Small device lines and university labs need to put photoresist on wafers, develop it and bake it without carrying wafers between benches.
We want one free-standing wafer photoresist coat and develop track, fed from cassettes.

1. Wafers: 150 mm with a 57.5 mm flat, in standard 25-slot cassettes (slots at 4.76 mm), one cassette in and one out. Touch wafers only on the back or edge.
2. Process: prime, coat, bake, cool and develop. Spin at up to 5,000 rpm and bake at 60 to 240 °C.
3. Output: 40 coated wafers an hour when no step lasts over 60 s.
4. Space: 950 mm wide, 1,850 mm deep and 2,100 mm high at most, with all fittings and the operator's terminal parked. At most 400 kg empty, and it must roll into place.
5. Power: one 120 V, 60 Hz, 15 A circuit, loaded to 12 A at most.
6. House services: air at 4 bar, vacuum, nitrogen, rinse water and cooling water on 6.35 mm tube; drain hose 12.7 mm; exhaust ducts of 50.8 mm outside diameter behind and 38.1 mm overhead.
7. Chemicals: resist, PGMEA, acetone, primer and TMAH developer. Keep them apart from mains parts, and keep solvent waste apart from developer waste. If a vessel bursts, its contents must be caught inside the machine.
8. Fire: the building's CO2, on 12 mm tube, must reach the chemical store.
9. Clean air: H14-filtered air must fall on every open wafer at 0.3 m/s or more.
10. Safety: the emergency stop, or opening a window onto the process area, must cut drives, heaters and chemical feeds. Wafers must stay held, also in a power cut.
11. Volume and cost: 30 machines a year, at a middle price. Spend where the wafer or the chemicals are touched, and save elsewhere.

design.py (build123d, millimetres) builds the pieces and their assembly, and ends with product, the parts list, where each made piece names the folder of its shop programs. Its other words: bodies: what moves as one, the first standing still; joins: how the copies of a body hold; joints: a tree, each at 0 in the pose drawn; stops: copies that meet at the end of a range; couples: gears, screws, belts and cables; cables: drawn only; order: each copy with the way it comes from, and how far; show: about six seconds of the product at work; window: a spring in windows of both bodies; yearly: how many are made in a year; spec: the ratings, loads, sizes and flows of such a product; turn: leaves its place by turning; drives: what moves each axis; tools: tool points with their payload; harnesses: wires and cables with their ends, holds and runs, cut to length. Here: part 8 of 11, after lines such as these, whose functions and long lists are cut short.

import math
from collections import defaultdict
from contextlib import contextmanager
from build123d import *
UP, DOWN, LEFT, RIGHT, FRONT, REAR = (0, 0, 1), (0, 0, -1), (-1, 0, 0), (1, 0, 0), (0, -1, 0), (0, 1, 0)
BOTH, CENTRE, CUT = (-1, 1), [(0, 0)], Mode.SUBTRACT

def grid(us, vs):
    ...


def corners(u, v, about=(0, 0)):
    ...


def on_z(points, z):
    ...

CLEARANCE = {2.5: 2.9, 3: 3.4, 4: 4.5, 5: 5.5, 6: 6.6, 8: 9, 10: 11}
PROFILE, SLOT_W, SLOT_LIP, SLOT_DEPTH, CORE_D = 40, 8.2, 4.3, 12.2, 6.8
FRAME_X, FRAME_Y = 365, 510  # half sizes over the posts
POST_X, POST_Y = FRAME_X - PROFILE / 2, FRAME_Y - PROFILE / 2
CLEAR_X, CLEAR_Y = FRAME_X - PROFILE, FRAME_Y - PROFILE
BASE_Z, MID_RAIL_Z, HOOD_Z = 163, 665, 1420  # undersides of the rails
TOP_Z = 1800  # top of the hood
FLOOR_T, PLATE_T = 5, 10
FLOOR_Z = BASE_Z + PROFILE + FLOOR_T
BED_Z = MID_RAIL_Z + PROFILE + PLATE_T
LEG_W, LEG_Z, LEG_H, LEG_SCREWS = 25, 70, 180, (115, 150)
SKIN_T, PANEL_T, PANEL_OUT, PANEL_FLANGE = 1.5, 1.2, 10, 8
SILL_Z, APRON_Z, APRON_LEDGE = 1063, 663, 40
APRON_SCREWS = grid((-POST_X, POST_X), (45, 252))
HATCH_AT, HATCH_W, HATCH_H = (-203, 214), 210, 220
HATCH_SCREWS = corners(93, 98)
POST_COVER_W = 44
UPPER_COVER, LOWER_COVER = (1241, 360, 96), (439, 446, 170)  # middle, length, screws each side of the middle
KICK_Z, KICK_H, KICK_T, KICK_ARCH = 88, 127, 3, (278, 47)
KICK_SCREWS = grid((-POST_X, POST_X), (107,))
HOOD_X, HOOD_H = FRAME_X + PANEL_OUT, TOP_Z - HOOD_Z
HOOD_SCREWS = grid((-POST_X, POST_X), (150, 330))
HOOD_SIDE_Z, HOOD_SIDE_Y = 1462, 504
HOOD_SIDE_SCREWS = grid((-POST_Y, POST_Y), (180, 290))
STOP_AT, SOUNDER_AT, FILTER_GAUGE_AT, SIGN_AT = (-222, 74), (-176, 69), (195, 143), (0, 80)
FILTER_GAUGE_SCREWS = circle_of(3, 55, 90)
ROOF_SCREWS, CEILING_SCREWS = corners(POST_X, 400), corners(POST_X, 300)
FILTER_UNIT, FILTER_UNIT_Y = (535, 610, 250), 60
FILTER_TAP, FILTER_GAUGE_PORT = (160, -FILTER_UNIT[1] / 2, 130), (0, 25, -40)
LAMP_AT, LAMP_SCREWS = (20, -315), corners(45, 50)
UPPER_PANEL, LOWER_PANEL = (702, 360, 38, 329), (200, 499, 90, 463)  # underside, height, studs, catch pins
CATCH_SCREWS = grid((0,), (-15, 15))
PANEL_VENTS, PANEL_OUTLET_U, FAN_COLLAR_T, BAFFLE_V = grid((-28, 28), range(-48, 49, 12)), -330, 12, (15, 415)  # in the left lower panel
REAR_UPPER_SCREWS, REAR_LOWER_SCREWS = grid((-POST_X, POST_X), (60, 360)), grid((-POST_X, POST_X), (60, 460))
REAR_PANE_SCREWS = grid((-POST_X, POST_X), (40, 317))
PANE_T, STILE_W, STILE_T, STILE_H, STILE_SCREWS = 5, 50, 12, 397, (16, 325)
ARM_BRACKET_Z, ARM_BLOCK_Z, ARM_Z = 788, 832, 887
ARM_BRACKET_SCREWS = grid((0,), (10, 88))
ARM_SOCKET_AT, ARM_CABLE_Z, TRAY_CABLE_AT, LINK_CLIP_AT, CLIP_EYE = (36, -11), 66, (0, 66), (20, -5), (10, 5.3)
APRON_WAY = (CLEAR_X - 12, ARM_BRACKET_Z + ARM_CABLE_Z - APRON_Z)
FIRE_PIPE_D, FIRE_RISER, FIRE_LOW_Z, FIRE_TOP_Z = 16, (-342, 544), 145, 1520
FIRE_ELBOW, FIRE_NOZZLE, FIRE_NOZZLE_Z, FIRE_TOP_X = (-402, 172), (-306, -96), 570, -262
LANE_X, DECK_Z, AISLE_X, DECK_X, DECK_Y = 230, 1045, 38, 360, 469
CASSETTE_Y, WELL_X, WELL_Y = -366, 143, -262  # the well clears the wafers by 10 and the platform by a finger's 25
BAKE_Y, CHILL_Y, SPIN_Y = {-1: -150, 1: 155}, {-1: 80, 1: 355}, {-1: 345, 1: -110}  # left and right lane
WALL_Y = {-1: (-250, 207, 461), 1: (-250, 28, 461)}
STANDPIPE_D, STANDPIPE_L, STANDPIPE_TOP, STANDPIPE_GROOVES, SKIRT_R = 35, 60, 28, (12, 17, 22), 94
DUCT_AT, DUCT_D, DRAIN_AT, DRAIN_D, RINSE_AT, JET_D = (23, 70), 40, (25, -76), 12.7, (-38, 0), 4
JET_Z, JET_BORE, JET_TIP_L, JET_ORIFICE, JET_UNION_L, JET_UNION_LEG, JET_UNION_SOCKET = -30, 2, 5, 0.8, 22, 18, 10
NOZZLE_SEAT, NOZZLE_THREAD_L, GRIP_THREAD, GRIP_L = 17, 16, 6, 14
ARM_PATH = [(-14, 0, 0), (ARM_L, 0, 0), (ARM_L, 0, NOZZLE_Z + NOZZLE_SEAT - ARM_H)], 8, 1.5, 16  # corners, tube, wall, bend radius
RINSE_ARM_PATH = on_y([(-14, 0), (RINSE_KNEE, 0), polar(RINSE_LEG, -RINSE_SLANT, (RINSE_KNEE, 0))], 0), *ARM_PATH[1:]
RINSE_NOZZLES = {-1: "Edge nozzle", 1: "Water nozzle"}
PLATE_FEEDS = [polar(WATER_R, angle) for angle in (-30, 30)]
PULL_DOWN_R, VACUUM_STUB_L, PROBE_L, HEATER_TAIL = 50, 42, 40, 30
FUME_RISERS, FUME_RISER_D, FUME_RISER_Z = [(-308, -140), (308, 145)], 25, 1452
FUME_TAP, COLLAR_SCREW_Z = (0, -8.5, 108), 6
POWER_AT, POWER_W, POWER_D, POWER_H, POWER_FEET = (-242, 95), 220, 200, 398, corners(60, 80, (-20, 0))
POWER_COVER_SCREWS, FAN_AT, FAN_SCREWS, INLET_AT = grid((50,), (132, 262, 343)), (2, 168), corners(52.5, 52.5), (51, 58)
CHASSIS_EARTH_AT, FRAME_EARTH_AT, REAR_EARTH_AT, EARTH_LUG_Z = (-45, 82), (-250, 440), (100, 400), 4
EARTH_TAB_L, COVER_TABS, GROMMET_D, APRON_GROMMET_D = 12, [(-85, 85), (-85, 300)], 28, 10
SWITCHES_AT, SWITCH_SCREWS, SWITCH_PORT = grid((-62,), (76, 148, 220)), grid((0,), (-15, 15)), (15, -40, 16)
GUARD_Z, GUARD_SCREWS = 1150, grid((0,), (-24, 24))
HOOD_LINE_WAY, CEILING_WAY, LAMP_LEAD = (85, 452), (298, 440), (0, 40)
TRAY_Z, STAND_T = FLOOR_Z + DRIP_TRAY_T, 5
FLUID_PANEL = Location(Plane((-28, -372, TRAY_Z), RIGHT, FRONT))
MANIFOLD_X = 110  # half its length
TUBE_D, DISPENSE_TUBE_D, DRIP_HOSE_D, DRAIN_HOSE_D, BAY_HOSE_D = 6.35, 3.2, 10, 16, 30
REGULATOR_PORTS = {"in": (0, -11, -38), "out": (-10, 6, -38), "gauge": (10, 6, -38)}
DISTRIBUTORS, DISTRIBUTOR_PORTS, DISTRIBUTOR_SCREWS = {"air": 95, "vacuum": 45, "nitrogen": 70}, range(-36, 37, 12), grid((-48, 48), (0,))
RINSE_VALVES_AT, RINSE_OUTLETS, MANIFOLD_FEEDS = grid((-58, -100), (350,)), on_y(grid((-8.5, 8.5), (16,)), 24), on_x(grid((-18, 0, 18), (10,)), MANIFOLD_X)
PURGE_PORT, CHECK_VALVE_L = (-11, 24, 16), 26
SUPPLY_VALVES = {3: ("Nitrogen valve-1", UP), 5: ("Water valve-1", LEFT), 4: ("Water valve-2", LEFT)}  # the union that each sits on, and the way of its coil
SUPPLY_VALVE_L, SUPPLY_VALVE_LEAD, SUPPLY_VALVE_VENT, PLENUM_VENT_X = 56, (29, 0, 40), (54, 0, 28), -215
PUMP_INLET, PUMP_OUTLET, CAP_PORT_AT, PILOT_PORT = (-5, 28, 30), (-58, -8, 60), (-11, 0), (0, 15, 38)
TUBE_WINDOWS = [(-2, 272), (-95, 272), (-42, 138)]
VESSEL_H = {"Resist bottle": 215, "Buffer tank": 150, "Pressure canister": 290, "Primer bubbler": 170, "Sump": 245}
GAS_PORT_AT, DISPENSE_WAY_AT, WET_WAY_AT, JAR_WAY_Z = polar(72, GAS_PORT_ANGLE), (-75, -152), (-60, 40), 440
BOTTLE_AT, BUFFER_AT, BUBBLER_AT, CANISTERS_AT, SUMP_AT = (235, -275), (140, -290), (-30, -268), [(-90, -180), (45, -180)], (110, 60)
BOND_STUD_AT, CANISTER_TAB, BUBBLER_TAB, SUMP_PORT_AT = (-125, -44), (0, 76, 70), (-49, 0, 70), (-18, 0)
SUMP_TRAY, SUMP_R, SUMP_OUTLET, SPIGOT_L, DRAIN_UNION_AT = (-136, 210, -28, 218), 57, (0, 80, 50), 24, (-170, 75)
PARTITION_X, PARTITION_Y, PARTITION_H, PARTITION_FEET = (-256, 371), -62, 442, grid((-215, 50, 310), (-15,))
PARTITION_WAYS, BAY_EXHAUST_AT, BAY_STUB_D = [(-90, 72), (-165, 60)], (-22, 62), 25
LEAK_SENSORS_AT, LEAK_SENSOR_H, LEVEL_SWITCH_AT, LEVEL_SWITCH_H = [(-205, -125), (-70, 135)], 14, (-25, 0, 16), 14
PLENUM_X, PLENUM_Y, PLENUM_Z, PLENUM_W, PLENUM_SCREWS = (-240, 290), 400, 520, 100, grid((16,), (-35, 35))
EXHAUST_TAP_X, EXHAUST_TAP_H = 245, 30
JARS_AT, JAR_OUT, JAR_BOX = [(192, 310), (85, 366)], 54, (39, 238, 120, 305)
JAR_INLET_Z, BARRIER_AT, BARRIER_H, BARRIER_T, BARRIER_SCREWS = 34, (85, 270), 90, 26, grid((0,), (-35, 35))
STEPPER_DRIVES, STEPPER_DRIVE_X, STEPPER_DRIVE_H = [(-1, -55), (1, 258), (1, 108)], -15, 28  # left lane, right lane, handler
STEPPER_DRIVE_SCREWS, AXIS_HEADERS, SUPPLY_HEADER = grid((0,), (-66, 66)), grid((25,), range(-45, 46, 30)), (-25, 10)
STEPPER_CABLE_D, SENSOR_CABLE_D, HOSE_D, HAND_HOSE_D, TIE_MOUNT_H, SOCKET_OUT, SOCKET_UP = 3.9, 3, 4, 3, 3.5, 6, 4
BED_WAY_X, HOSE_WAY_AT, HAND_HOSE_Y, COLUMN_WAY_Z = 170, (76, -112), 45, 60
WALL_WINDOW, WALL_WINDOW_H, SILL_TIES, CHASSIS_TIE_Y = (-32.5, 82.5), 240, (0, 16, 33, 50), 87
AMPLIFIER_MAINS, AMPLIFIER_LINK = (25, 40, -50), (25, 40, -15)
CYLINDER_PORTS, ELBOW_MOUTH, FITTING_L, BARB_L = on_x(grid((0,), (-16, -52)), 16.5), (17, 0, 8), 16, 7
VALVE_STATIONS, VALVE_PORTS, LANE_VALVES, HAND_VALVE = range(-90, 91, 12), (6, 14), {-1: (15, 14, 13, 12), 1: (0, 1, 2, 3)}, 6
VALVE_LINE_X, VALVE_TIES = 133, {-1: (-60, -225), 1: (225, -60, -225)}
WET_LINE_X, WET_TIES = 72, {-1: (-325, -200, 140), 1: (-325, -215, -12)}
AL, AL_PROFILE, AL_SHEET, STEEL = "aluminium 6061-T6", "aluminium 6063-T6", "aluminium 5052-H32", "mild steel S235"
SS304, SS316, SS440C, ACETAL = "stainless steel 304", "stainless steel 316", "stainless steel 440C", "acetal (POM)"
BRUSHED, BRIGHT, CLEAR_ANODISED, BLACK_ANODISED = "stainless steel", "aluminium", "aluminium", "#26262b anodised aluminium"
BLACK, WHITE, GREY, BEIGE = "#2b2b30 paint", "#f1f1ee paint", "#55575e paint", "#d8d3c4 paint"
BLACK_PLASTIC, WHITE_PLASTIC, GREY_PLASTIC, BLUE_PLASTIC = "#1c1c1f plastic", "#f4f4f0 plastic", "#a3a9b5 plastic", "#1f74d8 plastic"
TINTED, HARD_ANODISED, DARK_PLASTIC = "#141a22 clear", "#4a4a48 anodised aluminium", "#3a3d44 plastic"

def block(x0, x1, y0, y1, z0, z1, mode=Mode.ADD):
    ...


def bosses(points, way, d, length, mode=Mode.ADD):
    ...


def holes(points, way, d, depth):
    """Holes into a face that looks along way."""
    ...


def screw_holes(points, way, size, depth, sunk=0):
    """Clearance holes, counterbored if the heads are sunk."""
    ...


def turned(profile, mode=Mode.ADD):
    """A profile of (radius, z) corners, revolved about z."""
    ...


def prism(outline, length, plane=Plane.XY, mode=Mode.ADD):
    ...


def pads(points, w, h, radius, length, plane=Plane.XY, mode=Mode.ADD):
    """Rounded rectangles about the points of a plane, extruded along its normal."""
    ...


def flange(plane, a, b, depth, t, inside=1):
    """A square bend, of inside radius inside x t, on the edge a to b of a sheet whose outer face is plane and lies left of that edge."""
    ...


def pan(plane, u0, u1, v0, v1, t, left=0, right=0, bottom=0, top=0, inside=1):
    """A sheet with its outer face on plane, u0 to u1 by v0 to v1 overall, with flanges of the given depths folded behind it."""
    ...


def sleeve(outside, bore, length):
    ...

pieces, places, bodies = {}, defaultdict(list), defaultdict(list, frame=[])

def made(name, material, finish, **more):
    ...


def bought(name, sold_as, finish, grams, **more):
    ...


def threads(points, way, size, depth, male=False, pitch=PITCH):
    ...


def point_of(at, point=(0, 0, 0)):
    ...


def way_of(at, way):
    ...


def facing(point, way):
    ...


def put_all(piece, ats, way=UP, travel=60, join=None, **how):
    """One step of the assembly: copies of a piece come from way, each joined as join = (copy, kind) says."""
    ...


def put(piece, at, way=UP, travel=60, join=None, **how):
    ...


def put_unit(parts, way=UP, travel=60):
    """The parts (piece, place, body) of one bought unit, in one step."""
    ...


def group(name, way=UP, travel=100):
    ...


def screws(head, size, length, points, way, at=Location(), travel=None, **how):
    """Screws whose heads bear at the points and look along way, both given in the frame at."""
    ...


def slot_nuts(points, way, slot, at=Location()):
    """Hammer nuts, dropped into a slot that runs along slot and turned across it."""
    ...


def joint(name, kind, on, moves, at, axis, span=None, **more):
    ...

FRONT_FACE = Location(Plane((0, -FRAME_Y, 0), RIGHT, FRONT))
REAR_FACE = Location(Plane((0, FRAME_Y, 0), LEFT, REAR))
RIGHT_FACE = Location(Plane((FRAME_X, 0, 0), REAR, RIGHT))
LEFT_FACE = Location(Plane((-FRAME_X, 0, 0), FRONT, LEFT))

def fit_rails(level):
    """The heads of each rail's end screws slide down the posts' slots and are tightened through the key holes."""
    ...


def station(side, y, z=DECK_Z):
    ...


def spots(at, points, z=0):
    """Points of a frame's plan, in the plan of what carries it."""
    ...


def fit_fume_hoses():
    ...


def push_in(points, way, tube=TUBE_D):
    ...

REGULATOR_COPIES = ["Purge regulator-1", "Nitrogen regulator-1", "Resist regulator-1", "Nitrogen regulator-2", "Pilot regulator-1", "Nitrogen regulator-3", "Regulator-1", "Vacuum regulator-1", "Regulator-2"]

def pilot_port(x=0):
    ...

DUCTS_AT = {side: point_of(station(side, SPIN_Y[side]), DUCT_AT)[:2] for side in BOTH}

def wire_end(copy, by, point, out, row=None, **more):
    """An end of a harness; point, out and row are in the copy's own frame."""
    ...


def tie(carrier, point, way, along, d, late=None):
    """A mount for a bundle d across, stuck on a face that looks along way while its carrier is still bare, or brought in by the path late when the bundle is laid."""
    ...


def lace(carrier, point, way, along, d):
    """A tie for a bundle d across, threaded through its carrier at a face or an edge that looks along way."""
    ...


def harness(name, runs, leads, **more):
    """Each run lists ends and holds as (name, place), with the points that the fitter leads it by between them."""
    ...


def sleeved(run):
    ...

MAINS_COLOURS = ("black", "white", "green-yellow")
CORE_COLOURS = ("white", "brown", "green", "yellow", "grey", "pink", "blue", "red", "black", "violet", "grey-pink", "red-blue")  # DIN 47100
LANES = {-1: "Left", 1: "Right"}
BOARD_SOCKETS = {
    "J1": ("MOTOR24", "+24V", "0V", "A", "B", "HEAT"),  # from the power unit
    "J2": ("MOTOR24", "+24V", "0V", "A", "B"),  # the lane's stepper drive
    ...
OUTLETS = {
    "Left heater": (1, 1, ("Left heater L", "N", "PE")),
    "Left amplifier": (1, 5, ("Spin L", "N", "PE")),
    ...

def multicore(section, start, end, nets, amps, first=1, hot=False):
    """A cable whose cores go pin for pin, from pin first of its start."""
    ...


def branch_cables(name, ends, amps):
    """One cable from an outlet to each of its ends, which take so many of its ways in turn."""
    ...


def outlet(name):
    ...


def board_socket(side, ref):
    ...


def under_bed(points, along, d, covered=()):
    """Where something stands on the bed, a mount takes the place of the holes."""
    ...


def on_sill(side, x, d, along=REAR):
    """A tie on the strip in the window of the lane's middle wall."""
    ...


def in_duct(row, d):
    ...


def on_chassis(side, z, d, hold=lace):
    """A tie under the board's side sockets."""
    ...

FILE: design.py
def lay_mains_cords():
    """The supply's earth goes straight to the frame; its live and neutral pass the isolator on their way to the power unit's inlet."""
    gland, stud = places["Mains gland"][0], lambda z, out: wire_end("Earth stud-1", "ring M4", (0, 0, EARTH_LUG_Z + z), out, UP)
    supply = [("far", {"by": "open", "at": point_of(gland, (0, 0, 60)), "out": FRONT}), ("gland", {"by": "Mains gland-1", "at": point_of(gland, (0, 0, 12)), "along": FRONT})]
    plug = put("Mains plug", places["Mains inlet"][0] * Pos(0, 0, 3), LEFT, 20, ("Mains inlet-1", "press"))  # only its spring contacts grip the pins
    inlet = [("far", wire_end(plug, "C13", (-35, 0, 10), LEFT, on="Mains inlet-1", drawn=plug)), ("floor", lace("Floor plate-1", (-240, 330, FLOOR_Z), UP, RIGHT, 9))]
    for name, s, lead, strip, along in (("Supply", -1, supply, point_of(gland, (0, 0, -40)), FRONT), ("Inlet", 1, inlet, (-130, 345, FLOOR_Z + 20), RIGHT)):
        nets, fork = (f"{name} L" if s > 0 else "Line L", f"{name} N" if s > 0 else "Line N", "PE"), ("strip", {"by": "strip", "at": strip, "along": along})
        isolator = ("isolator", wire_end("Isolator-1", "ferrule", (0, 5 * s, -50), DOWN, RIGHT, pitch=9))
        runs = [[*lead, fork], sleeved([fork, isolator]), [fork, ("earth", stud((s + 1) / 2, {-1: RIGHT, 1: FRONT}[s]))]]
        tails = [[net, f"strip.{k}", to, f"2 mm2 {colour}", 11.5 * (net != "PE")] for k, (net, to, colour) in enumerate(zip(nets, ("isolator.1", "isolator.2", "earth.1"), MAINS_COLOURS), 1)]
        harness(f"{name} cord", runs, [{**multicore(2, "far", "strip", nets, (11.5, 11.5, 0)), "d": 9}], wires=tails)


def lay_lane_feed(side):
    """Mains for the lane's heater and spin amplifier, and 24 V and the bus for its board."""
    n, lane, way_y = (side + 3) // 2, LANES[side], {-1: CHILL_Y[-1] - 40, 1: BAKE_Y[1]}[side]
    ties = under_bed([(x, way_y) for x in {-1: (-228,), 1: (-190, 66)}[side]], RIGHT, 13)
    rise = ("rise", {"at": (side * (BED_WAY_X - 4), way_y + 10, BED_Z + 45), "along": UP})
    loads = {
        "heater": (("heater", wire_end(f"Heater-{n}", "mould", (*PLATE_FEEDS[1], -HEATER_TAIL), DOWN)), [], 0.75, (1.7, 1.7, 0)),
        "amplifier": (("amplifier", wire_end(f"Servo amplifier-{n}", "pluggable 5.08 3", AMPLIFIER_MAINS, RIGHT, UP, fitted_in_place=True)), [on_sill(side, SILL_TIES[1 - side], 6)], 0.75, (2, 2, 0)),
        "lane": (board_socket(side, "J1"), [], 1, (2 * n, 0.7, 2 * n + 0.7)),
    }
    runs, leads = [sleeved([*ties, rise])], []
    for duty, (end, holds, section, amps) in loads.items():
        plug, nets = outlet(f"{lane} {duty}"), OUTLETS[f"{lane} {duty}"][2]
        if duty == "lane":
            nets = [net if net == pin else f"{net}>{pin}" for net, pin in zip(nets, BOARD_SOCKETS["J1"])]
        runs += [[plug, ties[0]], [rise, *holds, end]]
        leads.append(multicore(section, plug[0], end[0], nets, amps, hot=duty == "heater"))
    harness(f"{lane} feed", runs, leads)


def lay_lane_links(side):
    """From the lane's board to its stepper drives, temperature controller, spin amplifier and half of the valve manifold."""
    n, lane = (side + 3) // 2, LANES[side]

    def link(name, ref, section, amps, unit, *holds):
        harness(name, [[board_socket(side, ref), *holds, ("unit", unit)]], [multicore(section, "board", "unit", BOARD_SOCKETS[ref], amps)])

    for name, ref, k in ((lane, "J2", n), ("Handler", "J3", 3))[:n]:
        link(f"{name} drive link", ref, 1, (2, 0.2, 2.2), wire_end(f"Stepper drive-{k}", "pluggable 3.81 5", (*SUPPLY_HEADER, STEPPER_DRIVE_H), UP))
    terminals = lambda y: wire_end(f"Temperature controller-{n}", "ferrule", (90, y, 10), RIGHT, pitch=5)
    link(f"{lane} controller link", "J4", 0.25, (0.2, 0.2), terminals(20))
    amplifier = wire_end(f"Servo amplifier-{n}", "pluggable 3.81 4", AMPLIFIER_LINK, RIGHT, UP)
    link(f"{lane} amplifier link", "J6", 0.25, (0.1, 0.1), amplifier, on_chassis(side, 110, 5), on_sill(side, SILL_TIES[1], 5))
    ties = under_bed([(side * VALVE_LINE_X, y) for y in VALVE_TIES[side]], FRONT, 6.5)
    manifold = wire_end("Valve manifold-1", "pluggable 3.81 12", (-side * MANIFOLD_X, 0, 30), (-side, 0, 0))
    link(f"{lane} valves", "J5", 0.25, (0.05,) * 8 + (0.4, 0.05), manifold, (side * (BED_WAY_X - 12), CHILL_Y[side] - 55, BED_Z), *ties)
    probe = ("probe", wire_end(f"Thermocouple-{n}", "mould", (0, 0, PROBE_L), UP))
    lead = {**multicore(0.22, "probe", "controller", (f"{lane} K+", f"{lane} K-"), 0), "kind": "2x0.22 type K extension cable", "d": 3}
    harness(f"{lane} thermocouple", [[probe, ("controller", terminals(-30))]], [lead])


def lay_switch_lines():
    """The left board reads the switches for air, vacuum and nitrogen, the right one the levels of sump and resist and the exhaust."""
    pair = lambda k, end: multicore(0.25, "board", end, BOARD_SOCKETS["J7"][2 * k - 2 : 2 * k], 0.01, 2 * k - 1)
    bed = [("bed 1", lace("Bed-1", (-132, 330, BED_Z), UP, REAR, 9)), ("bed 2", lace("Bed-1", (-176, 446, BED_Z), UP, LEFT, 9))]
    switches = [(f"switch {k}", wire_end(f"Pressure switch-{k}", "mould", (15, -14, 16), RIGHT)) for k in (1, 2, 3)]
    runs = [sleeved([board_socket(-1, "J7"), on_sill(-1, SILL_TIES[3], 9), *bed]), *([bed[-1], switch] for switch in switches)]
    harness("Pressure switches", runs, [pair(k, name) for k, (name, _) in enumerate(switches, 1)])
    bed = under_bed([(262, y) for y in (210, 60, -220)], FRONT, 7, covered=[1, 2])
    sump, tank = ("sump", wire_end("Sump-1", "mould", (20, 0, 245), UP)), ("tank", wire_end("Buffer tank-1", "mould", (0, 12, 150), UP))
    runs = [sleeved([board_socket(1, "J7"), on_chassis(1, 150, 7, tie), (BED_WAY_X + 12, CHILL_Y[1] - 55, BED_Z), *bed[:2]]), [*bed[1:], tank], [bed[1], sump]]
    runs.append([bed[0], ("exhaust", wire_end("Exhaust switch-1", "mould", (0, -22, 42), FRONT))])
    harness("Level switches", runs, [pair(1, "sump"), pair(2, "tank"), pair(3, "exhaust")])


def lay_hood_lines():
    """Up behind the rear wall and along the right rear post to the guard switch and through the ceiling."""
    wall = ("wall", lace("Module wall-5", (230, WALL_Y[1][2] + PLATE_T / 2, DECK_Z - 30), REAR, (1, 0, 1), 12))
    post = [(f"post {k}", tie("Post-4", (CLEAR_X, POST_Y - 11, z), LEFT, UP, 12, late=[(-20, 0, 0), (0, 80, 0)])) for k, z in enumerate((1100, 1330), 1)]
    top = HOOD_Z + PROFILE + 2
    places_on_top = (((282, 350), FRONT), ((282, 0), FRONT), ((200, -380), LEFT), ((-90, -400), LEFT))
    ceiling = [(f"ceiling {k}", tie("Ceiling-1", (*at, top), UP, along, 9)) for k, (at, along) in enumerate(places_on_top, 1)]
    bed = under_bed([(-160, 275), (20, 370)], (2, 1, 0), 12)
    over = ("over", {"at": (*CEILING_WAY, top + 25), "along": UP})
    loads = [
        [ceiling[3], ("stop", wire_end("Stop switch-1", "ferrule", (0, 0, -45), DOWN, pitch=4.5))],
        [post[0], ("guard", wire_end("Guard switch-1", "mould", (-12, 10, 9), LEFT))],
        [ceiling[2], ("lamp", wire_end("Lamp-1", "ferrule", (*LAMP_LEAD, 0), UP, pitch=5))],
        [ceiling[3], ("sounder", wire_end("Alarm sounder-1", "ferrule", (0, 0, -40), DOWN, pitch=8))],
        [ceiling[3], ("fume switch", wire_end("Exhaust switch-2", "ferrule", (-22, 0, 42), LEFT, REAR, pitch=5))],
    ]
    unit = ("filter unit", wire_end("Fan filter unit-1", "ferrule", (230, FILTER_UNIT[1] / 2 + 20, 125), RIGHT, UP, pitch=7))
    trunk = [outlet("Hood"), *bed, (*HOOD_LINE_WAY, BED_Z), (100, POST_Y - 8, BED_Z + 130), wall, *post, over, *ceiling]
    signals = branch_cables("Hood", [("stop", 4), ("guard", 4), ("lamp", 2), ("sounder", 2), ("fume switch", 2)], 0.25)
    mains = multicore(0.75, "Filter unit plug", "filter unit", OUTLETS["Filter unit"][2], (1, 1, 0))
    harness("Hood", [sleeved(trunk), [outlet("Filter unit"), bed[0]], [over, unit], *loads], [*signals, mains])
    tube("Filter pressure", port("Fan filter unit-1", FILTER_TAP, FRONT), port("Filter gauge-1", FILTER_GAUGE_PORT, DOWN), d=HOSE_D)


def lay_front_lines():
    """Along the wiring duct and across the front to the pump, and through the apron to the terminal's socket."""
    duct = in_duct("cables", 10)
    bed = under_bed([(-205, -290), (66, -300)], RIGHT, 9)
    height = ARM_BRACKET_Z + ARM_CABLE_Z
    front = ("front", lace("Bed-1", (BED_WAY_X + 20, CASSETTE_Y - 70, BED_Z), UP, (1, -1, 0), 5))
    strip = ("strip", {"by": "strip", "at": (CLEAR_X - 20, -POST_Y, height - 35), "along": UP})
    pump = ("pump", wire_end("Resist pump-1", "mould", (20, 28, 60), REAR))
    socket = ("socket", wire_end("Terminal socket-1", "solder", (0, 0, -10), DOWN, pitch=1.6))
    runs = [[outlet("Pump"), duct[0]], [outlet("Terminal"), duct[0]], sleeved([*duct, (8 - POST_X, -225, MID_RAIL_Z - 50), *bed]), [bed[1], pump]]
    runs += [[bed[1], (BED_WAY_X, CASSETTE_Y + 45, BED_Z), front, strip], [strip, (APRON_WAY[0], -FRAME_Y, height), (POST_X, -FRAME_Y - SKIN_T - 5, height), socket]]
    nets = OUTLETS["Terminal"][2]
    tails = [[net, f"strip.{k}", f"socket.{k}", f"0.25 mm2 {colour}", amps] for k, (net, colour, amps) in enumerate(zip(nets, CORE_COLOURS, (1.1, 1.1, 0.02, 0.02)), 1)]
    harness("Front", runs, [multicore(0.75, "Pump plug", "pump", OUTLETS["Pump"][2], (0.9, 0.9)), multicore(0.25, "Terminal plug", "strip", nets, (1.1, 1.1))], wires=tails)


def lay_alarm_lines():
    """A leak in either tray or a full waste jar opens its loop; the controller takes Permit away, which drops both contactors and with them every valve."""
    bed = ("bed", lace("Bed-1", (-140, 222, BED_Z - PLATE_T), DOWN, RIGHT, 8))
    back = ("back", tie("Power chassis-1", (POWER_AT[0] + POWER_D / 2, POWER_AT[1] + 40, FLOOR_Z + 150), RIGHT, DOWN, 7))
    lead = lambda n: wire_end(f"Leak sensor-{n}", "mould", (0, 0, LEAK_SENSOR_H), UP)
    x, z = PARTITION_WAYS[1]
    loads = [
        [back, (x + 40, PARTITION_Y + 40, FLOOR_Z + z + 20), (x, PARTITION_Y, FLOOR_Z + z), ("tray", lead(1))],
        [back, ("sump tray", lead(2))],
        [back, ("barrier", wire_end("Probe barrier-1", "ferrule", (0, 15 - BARRIER_H / 2, BARRIER_T), UP, RIGHT, pitch=5))],
    ]
    harness("Alarms", [[outlet("Alarms"), bed, back], *loads], branch_cables("Alarms", [("tray", 2), ("sump tray", 2), ("barrier", 3)], 0.05))
    barrier = ("barrier", wire_end("Probe barrier-1", "ferrule", (0, BARRIER_H / 2, BARRIER_T / 2), REAR, pitch=5))
    probe = ("probe", wire_end("Level switch-1", "mould", (0, 0, LEVEL_SWITCH_H), UP))
    loop = {**multicore(0.25, "barrier", "probe", ("Probe+", "Probe-"), 0.01), "kind": "2x0.25 blue cable"}
    harness("Jar probe", [[barrier, point_of(REAR_FACE, (JARS_AT[1][0] + 6, BASE_Z + JAR_WAY_Z - 5, 0)), probe]], [loop])


def lay_supply_valves():
    """One lead with three moulded plugs in a chain."""
    bed = ("bed", lace("Bed-1", (-275, 310, BED_Z - PLATE_T), DOWN, REAR, 6))
    plug, *coils = outlet("Supply valves"), *((valve, wire_end(valve, "mould", SUPPLY_VALVE_LEAD, UP)) for valve, _ in SUPPLY_VALVES.values())
    runs = [[plug, bed, coils[0]], coils[:2], coils[1:]]
    harness("Supply valves", runs, [multicore(0.75, run[0][0], run[-1][0], OUTLETS["Supply valves"][2], 0.4) for run in runs])


def fit_guard_switch():
    at = Location(Plane((POST_X, CLEAR_Y, GUARD_Z), RIGHT, FRONT))
    slot_nuts(on_z(GUARD_SCREWS, 0), UP, REAR, at)
    put("Guard switch", at, FRONT, 30)
    screws("Button", 6, 12, on_z(GUARD_SCREWS, 4), UP, at)


# ---------------------------------------------------------------- Tubes for gases and liquids


def port(copy, point, out):
    return wire_end(copy, "fitting", point, out)


def tubing(start, end, d=TUBE_D, of="black PU"):
    return {"kind": f"{of} hose", "d": d, "from": start, "to": end}


def tube(name, start, end, *via, **size):
    harness(name, [[("from", start), *via, ("to", end)]], [tubing("from", "to", **size)])


def regulator(k, which):
    return port(REGULATOR_COPIES[k - 1], REGULATOR_PORTS[which], DOWN)


def distributor(gas, k):
    return port(f"Distributor-{list(DISTRIBUTORS).index(gas) + 1}", (DISTRIBUTOR_PORTS[k], 0, 20), UP)


def cap(copy, at=(0, 0)):
    return port(copy, (*at, VESSEL_H[copy.rpartition("-")[0]]), UP)


def valve_inlet(copy):
    return port(copy, (0, -24, 16), FRONT)


def tube_window(k):
    return point_of(FLUID_PANEL, TUBE_WINDOWS[k])


def water_stub(k):
    return port(f"Water union-{k}", (0, 0, 0), DOWN)


def plumb_wet_bay():
    """Regulators set the manifold's air and vacuum and the nitrogen that drives each liquid out of its vessel."""
    manifold = [port("Valve manifold-1", point, RIGHT) for point in MANIFOLD_FEEDS]
    tube("Main air", port("Air shut-off-1", REGULATOR_PORTS["out"], DOWN), regulator(9, "in"))
    tube("Main air set", regulator(9, "out"), distributor("air", 5))
    for name, k, gas, outlet_k, user, *via in (
        ("Cylinder air", 7, "air", 1, manifold[0]),
        ("Pilot air", 5, "air", 0, manifold[2]),
        ("Vacuum", 8, "vacuum", 0, manifold[1]),
        ("Developer gas", 2, "nitrogen", 0, cap("Pressure canister-2", CAP_PORT_AT)),
        ("Solvent gas", 4, "nitrogen", 1, cap("Pressure canister-1", CAP_PORT_AT)),
        ("Primer gas", 6, "nitrogen", 2, port("Primer bubbler-1", (0, 0, VESSEL_H["Primer bubbler"] + CHECK_VALVE_L), UP), point_of(FLUID_PANEL, (-140, 225, 0))),
        ("Resist gas", 3, "nitrogen", 3, cap("Resist bottle-1", CAP_PORT_AT)),
        ("Purge gas", 1, "nitrogen", 4, None),
    ):
        tube(name, distributor(gas, outlet_k), regulator(k, "in"))
        if user:
            tube(f"{name} set", regulator(k, "out"), user, *via)
    tube("Prime purge", regulator(1, "gauge"), port("Primer valve-1", PURGE_PORT, REAR), point_of(FLUID_PANEL, (-90, 412, -10)), d=HOSE_D, of="white PFA")
    for n, k in enumerate((2, 4, 6, 7, 8, 9), 1):
        tube(f"Gauge {n}", regulator(k, "gauge"), port(f"Gauge-{n}", (0, 0, -18), DOWN), d=HOSE_D)
    for name, start, end, *via in (
        ("Resist to buffer", cap("Resist bottle-1"), cap("Buffer tank-1", CAP_PORT_AT)),
        ("Resist to pump", cap("Buffer tank-1"), port("Resist pump-1", PUMP_INLET, REAR), (BUFFER_AT[0] + 20, BUFFER_AT[1] - 48, TRAY_Z + 150)),
        ("Resist to filter", port("Resist pump-1", PUMP_OUTLET, LEFT), port("Resist filter-1", (0, 68, 22), REAR)),
        ("Resist to valve", port("Resist filter-1", (0, -68, 22), FRONT), valve_inlet("Dispense valve-1")),
        ("Developer", cap("Pressure canister-2"), valve_inlet("Dispense valve-2"), tube_window(0)),
        ("Primer", cap("Primer bubbler-1", CAP_PORT_AT), valve_inlet("Primer valve-1"), tube_window(0)),
        ("Solvent", cap("Pressure canister-1"), valve_inlet("Rinse valve-1"), tube_window(1)),
    ):
        tube(name, start, end, *via, of="white PFA")
    panel = ("panel", lace("Fluid panel-1", point_of(FLUID_PANEL, (-12, 300, -STAND_T)), REAR, UP, 3.2 * HOSE_D))
    over = ("over", {"at": point_of(FLUID_PANEL, (-32, 425, 45)), "along": FRONT})
    top, back = (x for x, _, _ in RINSE_OUTLETS)
    pilots = {
        "developer": (4, "Dispense valve-2", 0), "top water": (5, "Rinse valve-2", top), "back water": (7, "Rinse valve-2", back),
        "resist": (8, "Dispense valve-1", 0), "primer": (9, "Primer valve-1", 0), "edge solvent": (10, "Rinse valve-1", top), "back solvent": (11, "Rinse valve-1", back),
    }
    runs = [sleeved([panel, over])]
    for name, (k, valve, x) in pilots.items():
        runs += [[(f"{name} solenoid", port("Valve manifold-1", (VALVE_STATIONS[k], 30, VALVE_PORTS[0]), REAR)), panel], [over, (name, port(valve, pilot_port(x), REAR))]]
    harness("Pilots", runs, [tubing(f"{name} solenoid", name, HOSE_D) for name in pilots])


def plumb_lane(side):
    """Resist or developer goes through the upper arm, solvent or water through the lower arm and to the back jet, primer vapour or nitrogen under the bake lid."""
    n, spin = (side + 3) // 2, station(side, SPIN_Y[side])
    bed = under_bed([(side * WET_LINE_X, y) for y in WET_TIES[side]], REAR, 10)
    wall = ("wall", lace(f"Module wall-{2 * n}", point_of(station(side, WALL_Y[side][1]), (DISPENSE_WAY_AT[0], -PLATE_T / 2, -60)), way_of(spin, FRONT), UP, 2 * DISPENSE_TUBE_D))
    gas = port("Primer valve-1", (0, 24, 16), REAR) if side < 0 else regulator(1, "out")
    tip = lambda copy: port(copy, (0, 0, NOZZLE_SEAT - 3.5), UP)
    lines = {
        "nozzle": (port(f"Dispense valve-{n}", (0, 24, 16), REAR), tip(f"Nozzle-{n}"), DISPENSE_TUBE_D),
        "top rinse": (port(f"Rinse valve-{n}", RINSE_OUTLETS[0], REAR), tip(f"{RINSE_NOZZLES[side]}-1"), DISPENSE_TUBE_D),
        "back rinse": (port(f"Rinse valve-{n}", RINSE_OUTLETS[1], REAR), port(f"Jet union-{n}", (-JET_UNION_LEG, 0, 0), LEFT), JET_D),
        "chamber": (gas, port(f"Push-in fitting-{2 * n}", (0, 0, FITTING_L), UP), HOSE_D),
    }
    end = lambda name: (name, lines[name][1])
    to_chamber, to_jet = bed[1:][::-side]
    runs = [[(f"{name} feed", start), bed[0]] for name, (start, _, _) in lines.items()]
    runs += [
        sleeved(bed),
        [to_jet, spots(spin, [WET_WAY_AT], BED_Z)[0], point_of(spin, (-95, 10, -125)), end("back rinse")],
        [to_chamber, (side * (BED_WAY_X + 12), BAKE_Y[side] + side * 20, BED_Z), end("chamber")],
        [bed[2], spots(spin, [DISPENSE_WAY_AT], BED_Z - PLATE_T)[0], wall],
    ]
    for k, (name, piece, path) in enumerate((("top rinse", "Rinse arm", RINSE_ARM_PATH), ("nozzle", "Dispense arm", ARM_PATH)), 2 * n - 1):
        arm, (_, knee, last) = places[piece][n - 1], map(Vector, path[0])
        leg = (last - knee).normalized()
        tangent = path[3] * math.tan(math.radians(leg.get_angle(Vector(RIGHT))) / 2)
        mouth = (f"{name} arm", {"by": f"Tube grip-{k}", "at": point_of(places["Tube grip"][k - 1], (0, 0, 2)), "along": way_of(arm, RIGHT)})
        runs.append([wall, mouth, point_of(arm, knee - (tangent, 0, 0)), point_of(arm, knee + leg * tangent), end(name)])
    harness(f"{LANES[side]} liquids", runs, [tubing(f"{name} feed", name, d, "white PFA") for name, (_, _, d) in lines.items()])


def plumb_facility_lines():
    """From the rear panel's unions along the wiring duct, with the pressure switches' tubes coming back; the cooling water passes both chill plates in turn."""
    union = lambda k: port(SUPPLY_VALVES[k][0], (0, 0, SUPPLY_VALVE_L), UP) if k in SUPPLY_VALVES else port(f"Bulkhead union-{k}", (0, 0, -28), DOWN)
    duct = in_duct("tubes", 19)
    rear = ("rear", {"at": (-305, 415, 540), "along": UP})
    front = ("front", {"at": (-235, -245, 600), "along": (1, -0.5, -0.2)})
    above = ("above", {"at": (-262, 395, BED_Z + 45), "along": UP})
    users = {
        "air": port("Air shut-off-1", REGULATOR_PORTS["in"], DOWN),
        "vacuum": distributor("vacuum", 5),
        "nitrogen": distributor("nitrogen", 5),
        "rinse water": valve_inlet("Rinse valve-2"),
        "cooling water": port("Flow meter-1", (0, -66, 18), FRONT),
    }
    runs, hoses = [sleeved([rear, *duct, (-POST_X - 4, -215, MID_RAIL_Z - 66), front]), sleeved([rear, above])], []
    for k, (name, user) in enumerate(users.items(), 1):
        through = [tube_window(k - 3)] if "water" in name else []
        runs += [[(f"{name} union", union(k)), rear], [front, *through, (name, user)]]
        hoses.append(tubing(f"{name} union", name, of="blue PU" if name == "air" else "grey PU"))
    for k, gas in enumerate(DISTRIBUTORS, 1):
        runs += [[(f"{gas} tap", distributor(gas, 6)), front], [above, (f"{gas} switch", port(f"Pressure switch-{k}", SWITCH_PORT, RIGHT))]]
        hoses.append(tubing(f"{gas} tap", f"{gas} switch", HOSE_D, "orange PU"))
    harness("Facility lines", runs, hoses)
    tube("Nitrogen vent", port("Nitrogen valve-1", SUPPLY_VALVE_VENT, RIGHT), port("Push-in fitting-5", (0, 0, FITTING_L), UP), (PLENUM_X[0] - 20, PLENUM_Y - 70, PLENUM_Z - 20), d=HOSE_D, of="white PFA")
    way = lambda side, y: (side * (BED_WAY_X - 14), CHILL_Y[side] - y, BED_Z)
    tube("Cooling flow", port("Flow meter-1", (0, 66, 18), REAR), water_stub(1), *under_bed([(-30, -250), (-90, -30)], REAR, TUBE_D), way(-1, 40))
    tube("Cooling link", water_stub(2), water_stub(4), way(-1, 18), *under_bed([(-88, 100), (88, 262)], (1, 1, 0), TUBE_D), way(1, 40))
    tube("Cooling return", water_stub(3), port("Return union-1", (0, 0, -28), DOWN), way(1, 18), *under_bed([(75, 335), (-112, 335)], LEFT, TUBE_D))


def flows():
    """Cooling water through each chill plate, and exhaust from each bowl, the wet bay and each bake lid to the facility's ducts."""
    stubs, damper = [point_of(at, (0, 0, 2)) for at in places["Water stub"]], point_of(places["Exhaust elbow"][0], (0, 0, 135))
    water = [{"of": "water", "bar": 3, "in": a, "out": b, "bore": 3} for a, b in zip(stubs[::2], stubs[1::2])]
    bowls = [{"of": "air", "in": point_of(at, (0, 0, STANDPIPE_L - 2)), "out": damper, "bore": 30} for at in places["Standpipe"]]
    bay = [{"of": "air", "in": point_of(places["Bay stub"][0], (0, 0, SPIGOT_L)), "out": damper, "bore": 20}]
    lids = [{"of": "air", "in": point_of(a, (31, 0, 0)), "out": point_of(b, (0, 0, 38)), "bore": 15} for a, b in zip(places["Fume elbow"], places["Fume collar"])]
    return water + bowls + bay + lids


def plumb_drains():
    """Solvent waste from the coater falls into the jars, the developer's water-based waste through the sump to the facility's drain."""
    jar = lambda copy, x: port(copy, (x, 0, JAR_INLET_Z), UP)
    sump = lambda x, y: port("Sump-1", (x, y, VESSEL_H["Sump"] + SPIGOT_L), UP)
    for n, side, bowl_to, cup_to in ((1, -1, jar("Trap jar-1", 1), jar("Drip jar-1", 0)), (2, 1, sump(1, 0), sump(*SUMP_PORT_AT))):
        spin = station(side, SPIN_Y[side])
        through = [[point_of(REAR_FACE, (u, BASE_Z + JAR_WAY_Z, 0))] for u, _ in JARS_AT] if side < 0 else [[], [(DUCTS_AT[1][0], PARTITION_Y, PLENUM_Z + 50)]]
        tube(f"{LANES[side]} bowl drain", port(f"Bowl union-{n}", (1, 0, 0), DOWN), bowl_to, *spots(spin, [DRAIN_AT], BED_Z), *through[0], d=DRAIN_HOSE_D, of="white PTFE")
        tube(f"{LANES[side]} cup drain", port(f"Cup union-{n}", (0, 0, 0), DOWN), cup_to, *spots(spin, [WET_WAY_AT], BED_Z), *through[1], d=DRIP_HOSE_D, of="white PTFE")
    tube("Sump drain", port("Sump-1", Vector(SUMP_OUTLET) + (1, SPIGOT_L, 0), REAR), port("Drain union-1", (1, 0, -12 - SPIGOT_L), DOWN), d=DRAIN_HOSE_D, of="white PTFE")
    tube("Bay exhaust", port("Bay spigot-1", (0, 0, 5 + SPIGOT_L), UP), port("Bay stub-1", (0, 0, SPIGOT_L + 6), UP), d=BAY_HOSE_D, of="black antistatic PE")


# ---------------------------------------------------------------- Skins and hood

SKIN = Plane.XY.offset(SKIN_T)
PANEL = Plane.XY.offset(PANEL_OUT)


@made("Apron", SS304, BRUSHED)
def make_apron():
    top = SILL_Z - APRON_Z - 2 * SKIN_T
    with BuildPart() as part:
        block(-FRAME_X, FRAME_X, 0, top, 0, SKIN_T)
        flange(SKIN, (CLEAR_X - 5, top), (5 - CLEAR_X, top), APRON_LEDGE, SKIN_T)
        screw_holes(on_z(APRON_SCREWS + [(POST_X, ARM_BRACKET_Z - APRON_Z + v) for _, v in ARM_BRACKET_SCREWS], 0), DOWN, 6, SKIN_T)
        holes([(*APRON_WAY, 0)], DOWN, APRON_GROMMET_D, SKIN_T)
        pads([HATCH_AT], HATCH_W - 50, HATCH_H - 50, 10, SKIN_T, mode=CUT)
        holes([(HATCH_AT[0] + u, HATCH_AT[1] + v, 0) for u, v in HATCH_SCREWS], DOWN, 5.4, SKIN_T)
    return part.part


@made("Apron hatch", SS304, BRUSHED)
def make_apron_hatch():
    with BuildPart() as part:
        pads(CENTRE, HATCH_W, HATCH_H, 12, 3)
        screw_holes(on_z(HATCH_SCREWS, 0), DOWN, 4, 3)
    return part.part


def post_cover(middle, length, screw):
    with BuildPart() as part:
        pads([((PROFILE - POST_COVER_W) / 2, 0)], POST_COVER_W, length, 1, SKIN_T)
        screw_holes([(0, s * screw, 0) for s in BOTH], DOWN, 6, SKIN_T)
    return part.part


@made("Upper post cover", SS304, BRUSHED)
def make_upper_post_cover():
    return post_cover(*UPPER_COVER)


@made("Lower post cover", SS304, BRUSHED)
def make_lower_post_cover():
    return post_cover(*LOWER_COVER)


@made("Kick plate", SS304, BRUSHED)
def make_kick_plate():
    with BuildPart() as part:
        pads([(0, KICK_H / 2)], 2 * FRAME_X, KICK_H, 2, KICK_T)
        pads(CENTRE, 2 * KICK_ARCH[0], 2 * KICK_ARCH[1], 5, KICK_T, mode=CUT)
        screw_holes(on_z(KICK_SCREWS, 0), DOWN, 6, KICK_T)
    return part.part


@made("Hood front", SS304, BRUSHED)
def make_hood_front():
    with BuildPart() as part:
        pan(SKIN, -HOOD_X, HOOD_X, SKIN_T, HOOD_H, SKIN_T)
        flange(SKIN, (5 - CLEAR_X, SKIN_T), (CLEAR_X - 5, SKIN_T), APRON_LEDGE, SKIN_T)
        screw_holes(on_z(HOOD_SCREWS, 0), DOWN, 6, SKIN_T)
        holes(on_z([STOP_AT, SOUNDER_AT], 0), DOWN, 22.3, SKIN_T)  # IEC 60947-5-1 panel holes
        holes([(*FILTER_GAUGE_AT, 0)], DOWN, 99, SKIN_T)
        screw_holes(spots(Pos(*FILTER_GAUGE_AT), FILTER_GAUGE_SCREWS), DOWN, 3, SKIN_T)
    return part.part


@made("Hood rear", SS304, BRUSHED)
def make_hood_rear():
    with BuildPart() as part:
        pads([(0, HOOD_H / 2)], 2 * FRAME_X - 4, HOOD_H, 2, SKIN_T)
        screw_holes(on_z(HOOD_SCREWS, 0), DOWN, 6, SKIN_T)
        holes([(-FIRE_TOP_X, FIRE_TOP_Z - HOOD_Z, 0)], DOWN, 31, SKIN_T)  # passes the upper CO2 nozzle
    return part.part


@made("Hood side", SS304, BRUSHED)
def make_hood_side():
    with BuildPart() as part:
        pan(PANEL, -HOOD_SIDE_Y, HOOD_SIDE_Y, 0, TOP_Z - HOOD_SIDE_Z, PANEL_T, *[PANEL_FLANGE] * 4)
        screw_holes(on_z(HOOD_SIDE_SCREWS, PANEL_OUT), UP, 6, PANEL_T)
    return part.part


@bought("Hood spacer", "spacer 12 x 6.4 x 8.8, stainless", BRUSHED, 6)
def make_hood_spacer():
    return sleeve(12, 6.4, PANEL_OUT - PANEL_T)

@made("Ceiling", SS304, BRUSHED)
def make_ceiling():
    with BuildPart() as part:
        pads(CENTRE, 2 * FRAME_X - 4, 2 * FRAME_Y - 4, 2, 2)
        pads(corners(FRAME_X, FRAME_Y), 2 * PROFILE + 2, 2 * PROFILE + 2, 2, 2, mode=CUT)
        pads([(0, FILTER_UNIT_Y)], FILTER_UNIT[0] - 40, FILTER_UNIT[1] - 40, 6, 2, mode=CUT)
        screw_holes(on_z(CEILING_SCREWS, 0), DOWN, 6, 2)
        screw_holes([(LAMP_AT[0] + x, LAMP_AT[1] + y, 0) for x, y in LAMP_SCREWS], DOWN, 4, 2)
        holes(on_z(FUME_RISERS, 0), DOWN, FUME_RISER_D + 1, 2)
        holes([(*CEILING_WAY, 0), *spots(Pos(*LAMP_AT), [LAMP_LEAD])], DOWN, GROMMET_D, 2)  # cable ways
    return part.part


@made("Roof", SS304, BRUSHED)
def make_roof():
    with BuildPart() as part:
        pads(CENTRE, 2 * HOOD_X, 2 * (FRAME_Y + SKIN_T), 2, SKIN_T)
        pads(grid((-140, 0, 140), range(FILTER_UNIT_Y - 200, FILTER_UNIT_Y + 201, 25)), 125, 11, 5, SKIN_T, mode=CUT)
        screw_holes(on_z(ROOF_SCREWS, 0), DOWN, 6, SKIN_T)
        holes(on_z(FUME_RISERS, 0), DOWN, FUME_RISER_D + 1, SKIN_T)
    return part.part


@bought("Fan filter unit", "fan filter unit 535 x 610, HEPA H14, 120 V 110 W, 450 m3/h", CLEAR_ANODISED, 15000)
def make_fan_filter_unit():
    w, length, h = FILTER_UNIT
    with BuildPart() as part:
        pads(CENTRE, w, length, 3, h)
        pads(CENTRE, w - 42, length - 42, 6, -6)
        bosses([(0, 0, h)], UP, 320, 25)
        holes([(0, 0, h + 25)], UP, 300, 85)
        bosses([(0, 0, h - 60)], UP, 110, 70)
        block(150, 230, length / 2, length / 2 + 40, 90, 160)  # terminal box
        push_in([FILTER_TAP], FRONT, HOSE_D)  # pressure tap above the filter
    return part.part


@bought("Lamp", "LED module, yellow safelight, 24 V 6 W", WHITE, 300, material=AL, threads=threads(on_z(LAMP_SCREWS, 0), UP, 4, 10))
def make_lamp():
    with BuildPart() as part:
        pads(CENTRE, 115, 130, 6, -30)
        holes(on_z(LAMP_SCREWS, 0), UP, 4, 10)
    return part.part


STOP_SWITCH = "emergency stop switch 22 mm, 40 mm mushroom, latching, 2 NC, with legend disc"


@bought("Stop switch", STOP_SWITCH, "#f2d51c plastic", 60, threads=threads([(0, 0, 0)], UP, 22, 14, male=True))
def make_stop_switch():
    with BuildPart() as part:
        turned([(0, -45), (10, -45), (10, -14), (11, -14), (11, 0), (29, 0), (29, 1.5), (15, 1.5), (15, 18), (8.1, 18), (8.1, 4), (0, 4)])
    return part.part


@bought("Stop button", STOP_SWITCH, "#d9242b plastic", 15)
def make_stop_button():
    with BuildPart() as part:
        turned([(0, 8), (8, 8), (8, 22), (17, 22), (17, 36), (20, 38), (20, 46), (14, 50), (0, 51)])
    return part.part


@bought("Alarm sounder", "panel buzzer 22 mm, 24 V 0.5 W", BLACK_PLASTIC, 25, threads=threads([(0, 0, 0)], UP, 22, 14, male=True))
def make_alarm_sounder():
    with BuildPart() as part:
        turned([(0, -40), (10, -40), (10, -14), (11, -14), (11, 0), (16, 0), (15, 8), (4, 8), (4, 5), (0, 5)])
    return part.part


@bought("Glove sign", "safety sign ISO 7010 M009, wear protective gloves, 80 mm disc, self-adhesive", BLUE_PLASTIC, 6)
def make_glove_sign():
    with BuildPart() as part:
        bosses([(0, 0, 0)], UP, 80, 1)
    return part.part


FILTER_GAUGE = "differential pressure gauge 0 to 250 Pa, flush, 120 mm"


@bought("Filter gauge dial", FILTER_GAUGE, WHITE_PLASTIC, 20)
def make_filter_gauge_dial():
    with BuildPart() as part:
        bosses([(0, 0, 0)], UP, 100, 2)
        with Locations((0, -25, 2)), PolarLocations(52, 11, 45, 90, endpoint=True):
            Box(9, 0.8, 0.6, mode=CUT)
        prism([(-2, -26), (2, -24), (-20, 20)], 0.5, Plane.XY.offset(2))
    return part.part


@bought("Filter gauge", FILTER_GAUGE, BLACK_PLASTIC, 480, threads=threads(on_z(FILTER_GAUGE_SCREWS, 0), DOWN, 3, 8))
def make_filter_gauge():
    with BuildPart() as part:
        turned([(0, -40), (49, -40), (49, 0), (60, 0), (60, 10), (56, 14), (50, 14), (50, 9), (0, 9)])
        holes(on_z(FILTER_GAUGE_SCREWS, 0), DOWN, 3, 8)
        push_in([FILTER_GAUGE_PORT], DOWN, HOSE_D)
    return part.part


def panel_holes(studs, pins):
    holes([(s * POST_Y, studs, PANEL_OUT) for s in BOTH], UP, CLEARANCE[5], PANEL_T)
    holes([(s * POST_Y, pins, PANEL_OUT) for s in BOTH], UP, 4, PANEL_T)


@made("Upper side panel", SS304, BRUSHED)
def make_upper_side_panel():
    with BuildPart() as part:
        pan(PANEL, -FRAME_Y, FRAME_Y, 0, UPPER_PANEL[1], PANEL_T, *[PANEL_FLANGE] * 4)
        panel_holes(*UPPER_PANEL[2:])
    return part.part


def lower_panel(vents=()):
    bend = 2 * PANEL_T
    side, top, notch_u, notch_v = FRAME_Y - bend, LOWER_PANEL[1] - bend, POST_Y - LEG_W / 2 - 2, LEG_Z + LEG_H + 2 - LOWER_PANEL[0]
    flat = [(-notch_u, bend), (notch_u, bend), (notch_u, notch_v), (side, notch_v), (side, top), (-side, top), (-side, notch_v), (-notch_u, notch_v)]
    with BuildPart() as part:
        prism(flat, -PANEL_T, PANEL)
        for k in (0, 3, 4, 5):
            flange(PANEL, flat[k], flat[k + 1], PANEL_FLANGE, PANEL_T)
        panel_holes(*LOWER_PANEL[2:])
        for u, v in vents:
            pads([(u + du, v + dv) for du, dv in PANEL_VENTS], 50, 6, 2.5, -PANEL_T, PANEL, CUT)
    return part.part


PANEL_INLET_AT = -POWER_AT[1] - FAN_AT[0], FLOOR_Z + FAN_AT[1] - LOWER_PANEL[0]


@made("Lower side panel", SS304, BRUSHED)
def make_lower_side_panel():
    return lower_panel()


@made("Fan side panel", SS304, BRUSHED)
def make_fan_side_panel():  # the power unit's fan takes room air, and keeps the switchgear purged with it
    return lower_panel([PANEL_INLET_AT, (PANEL_OUTLET_U, PANEL_INLET_AT[1])])


@made("Fan collar", "foam", "black rubber")
def make_fan_collar():  # closes round the fan's frame
    with BuildPart() as part:
        pads(CENTRE, 150, 150, 8, FAN_COLLAR_T)
        pads(CENTRE, 121, 121, 6, FAN_COLLAR_T, mode=CUT)
    return part.part


@made("Panel baffle", SS304, BRUSHED)
def make_panel_baffle():  # carries the partition on to the left panel
    with BuildPart() as part:
        pan(Plane.XY, 0, 20, *BAFFLE_V, PANEL_T, left=round(HOOD_X + PARTITION_X[0] - 3))
    return part.part


@bought("Panel catch", "grip catch for a 4 mm panel pin, 46 x 16", "zinc steel", 22)
def make_panel_catch():
    with BuildPart() as part:
        pads(CENTRE, 16, 46, 2, 5)
        screw_holes(on_z(CATCH_SCREWS, 0), DOWN, 6, 5)
        Hole(2.1)
    return part.part


@bought("Stud collar", "threaded standoff 14 x 8.8, M6 stud, M5 inside, stainless", BRUSHED, 11, threads=threads([(0, 0, 0)], UP, 6, 10, male=True) + threads([(0, 0, PANEL_OUT - PANEL_T)], UP, 5, 7.8))
def make_stud_collar():
    high = PANEL_OUT - PANEL_T
    with BuildPart() as part:
        turned([(0, -10), (3, -10), (3, 0), (7, 0), (7, high), (0, high)])
        holes([(0, 0, high)], UP, 5, 7.8)
        for s in BOTH:
            block(s * 6, s * 8, -5, 5, 3, high, CUT)
    return part.part


@made("Upper rear panel", SS304, BRUSHED)
def make_upper_rear_panel():
    h = SILL_Z - APRON_Z - 1
    with BuildPart() as part:
        pads([(0, h / 2)], 2 * FRAME_X - 4, h, 2, SKIN_T)
        screw_holes(on_z(REAR_UPPER_SCREWS, 0), DOWN, 6, SKIN_T)
    return part.part


@made("Rear pane", "acrylic", TINTED)
def make_rear_pane():
    h = HOOD_Z - SILL_Z - 1
    with BuildPart() as part:
        pads([(0, h / 2)], 2 * FRAME_X - 4, h, 3, PANE_T)
        holes(on_z(REAR_PANE_SCREWS, 0), DOWN, 7.5, PANE_T)
    return part.part


def screw_to_posts(piece, at, points, t=SKIN_T, length=10):
    slot_nuts(on_z(points, 0), UP, REAR, at)
    put(piece, at, way_of(at, UP))
    screws("Button", 6, length, on_z(points, t), UP, at)


def fit_hood():
    ceiling_z = HOOD_Z + PROFILE
    fit_rails(2)
    fit_fume_hoses()
    slot_nuts(on_z(CEILING_SCREWS, ceiling_z), UP, REAR)
    with group("ceiling", UP, 420):
        ceiling = put("Ceiling", Pos(0, 0, ceiling_z))
        put("Grommet", Pos(*CEILING_WAY, ceiling_z))
        put("Lamp", Pos(*LAMP_AT, ceiling_z), DOWN)
        screws("Button", 4, 8, on_z(LAMP_SCREWS, 2), UP, Pos(*LAMP_AT, ceiling_z))
    screws("Button", 6, 10, on_z(CEILING_SCREWS, ceiling_z + 2), UP)
    put("Fan filter unit", Pos(0, FILTER_UNIT_Y, ceiling_z + 2), UP, 400, (ceiling, "rests"))
    for n, ((x, y), tapping) in enumerate(zip(FUME_RISERS, ("Exhaust switch", "Screw plug")), 1):  # without suction, no primer is let in
        riser = Pos(x, y, FUME_RISER_Z)
        with group(f"fume riser {n}", UP, 400):
            pipe = put("Fume riser", riser, join=(f"Fume elbow-{n}", "glue"))
            put("Plenum boss", riser * facing(FUME_TAP, FRONT), FRONT, join=(pipe, "weld"))
            put(tapping, riser * Location(Plane(FUME_TAP, UP, FRONT)) * Pos(0, 0, EXHAUST_TAP_H), FRONT, 20)
    fit_rails(3)
    front = FRONT_FACE * Pos(0, HOOD_Z)
    button, gauge = front * Pos(*STOP_AT, SKIN_T), front * Pos(*FILTER_GAUGE_AT, SKIN_T)
    slot_nuts(on_z(HOOD_SCREWS, 0), UP, REAR, front)
    with group("hood front", FRONT):
        skin = put("Hood front", front)
        put("Glove sign", front * Pos(*SIGN_AT, SKIN_T), FRONT, 20, (skin, "glue"))
        switch, mushroom = put_unit([("Stop switch", button, "frame"), ("Stop button", button, "stop button")], FRONT)
        put("Alarm sounder", front * Pos(*SOUNDER_AT, SKIN_T), FRONT)
        put_all("Panel nut", [front * facing(point, DOWN) for point in on_z([STOP_AT, SOUNDER_AT], 0)], REAR)
        put_unit([("Filter gauge", gauge, "frame"), ("Filter gauge dial", gauge * Pos(0, 0, 9), "frame")], FRONT)
        screws("Button", 3, 8, on_z(FILTER_GAUGE_SCREWS, 0), DOWN, front * Pos(*FILTER_GAUGE_AT))
    screws("Button", 6, 10, on_z(HOOD_SCREWS, SKIN_T), UP, front)
    joint("emergency stop", "slide", "frame", "stop button", point_of(button), REAR, [0, 4], holds_by=[switch, mushroom])
    lay_hood_lines()
    screw_to_posts("Hood rear", REAR_FACE * Pos(0, HOOD_Z), HOOD_SCREWS)
    for face in (RIGHT_FACE, LEFT_FACE):
        at, out = face * Pos(0, HOOD_SIDE_Z), way_of(face, UP)
        slot_nuts(on_z(HOOD_SIDE_SCREWS, 0), UP, REAR, at)
        put_all("Hood spacer", [at * Pos(u, v) for u, v in HOOD_SIDE_SCREWS], out)
        put("Hood side", at, out)
        screws("Button", 6, 20, on_z(HOOD_SIDE_SCREWS, PANEL_OUT), UP, at)
    slot_nuts(on_z(ROOF_SCREWS, TOP_Z), UP, REAR)
    put("Roof", Pos(0, 0, TOP_Z))
    screws("Button", 6, 10, on_z(ROOF_SCREWS, TOP_Z + SKIN_T), UP)
    for x, y in FUME_RISERS:
        collar = Pos(x, y, TOP_Z + SKIN_T)
        put("Fume collar", collar)
        screws("Cap", 4, 12, [(0, -FUME_RISER_D / 2 - 12, COLLAR_SCREW_Z)], FRONT, collar)  # bears on the riser
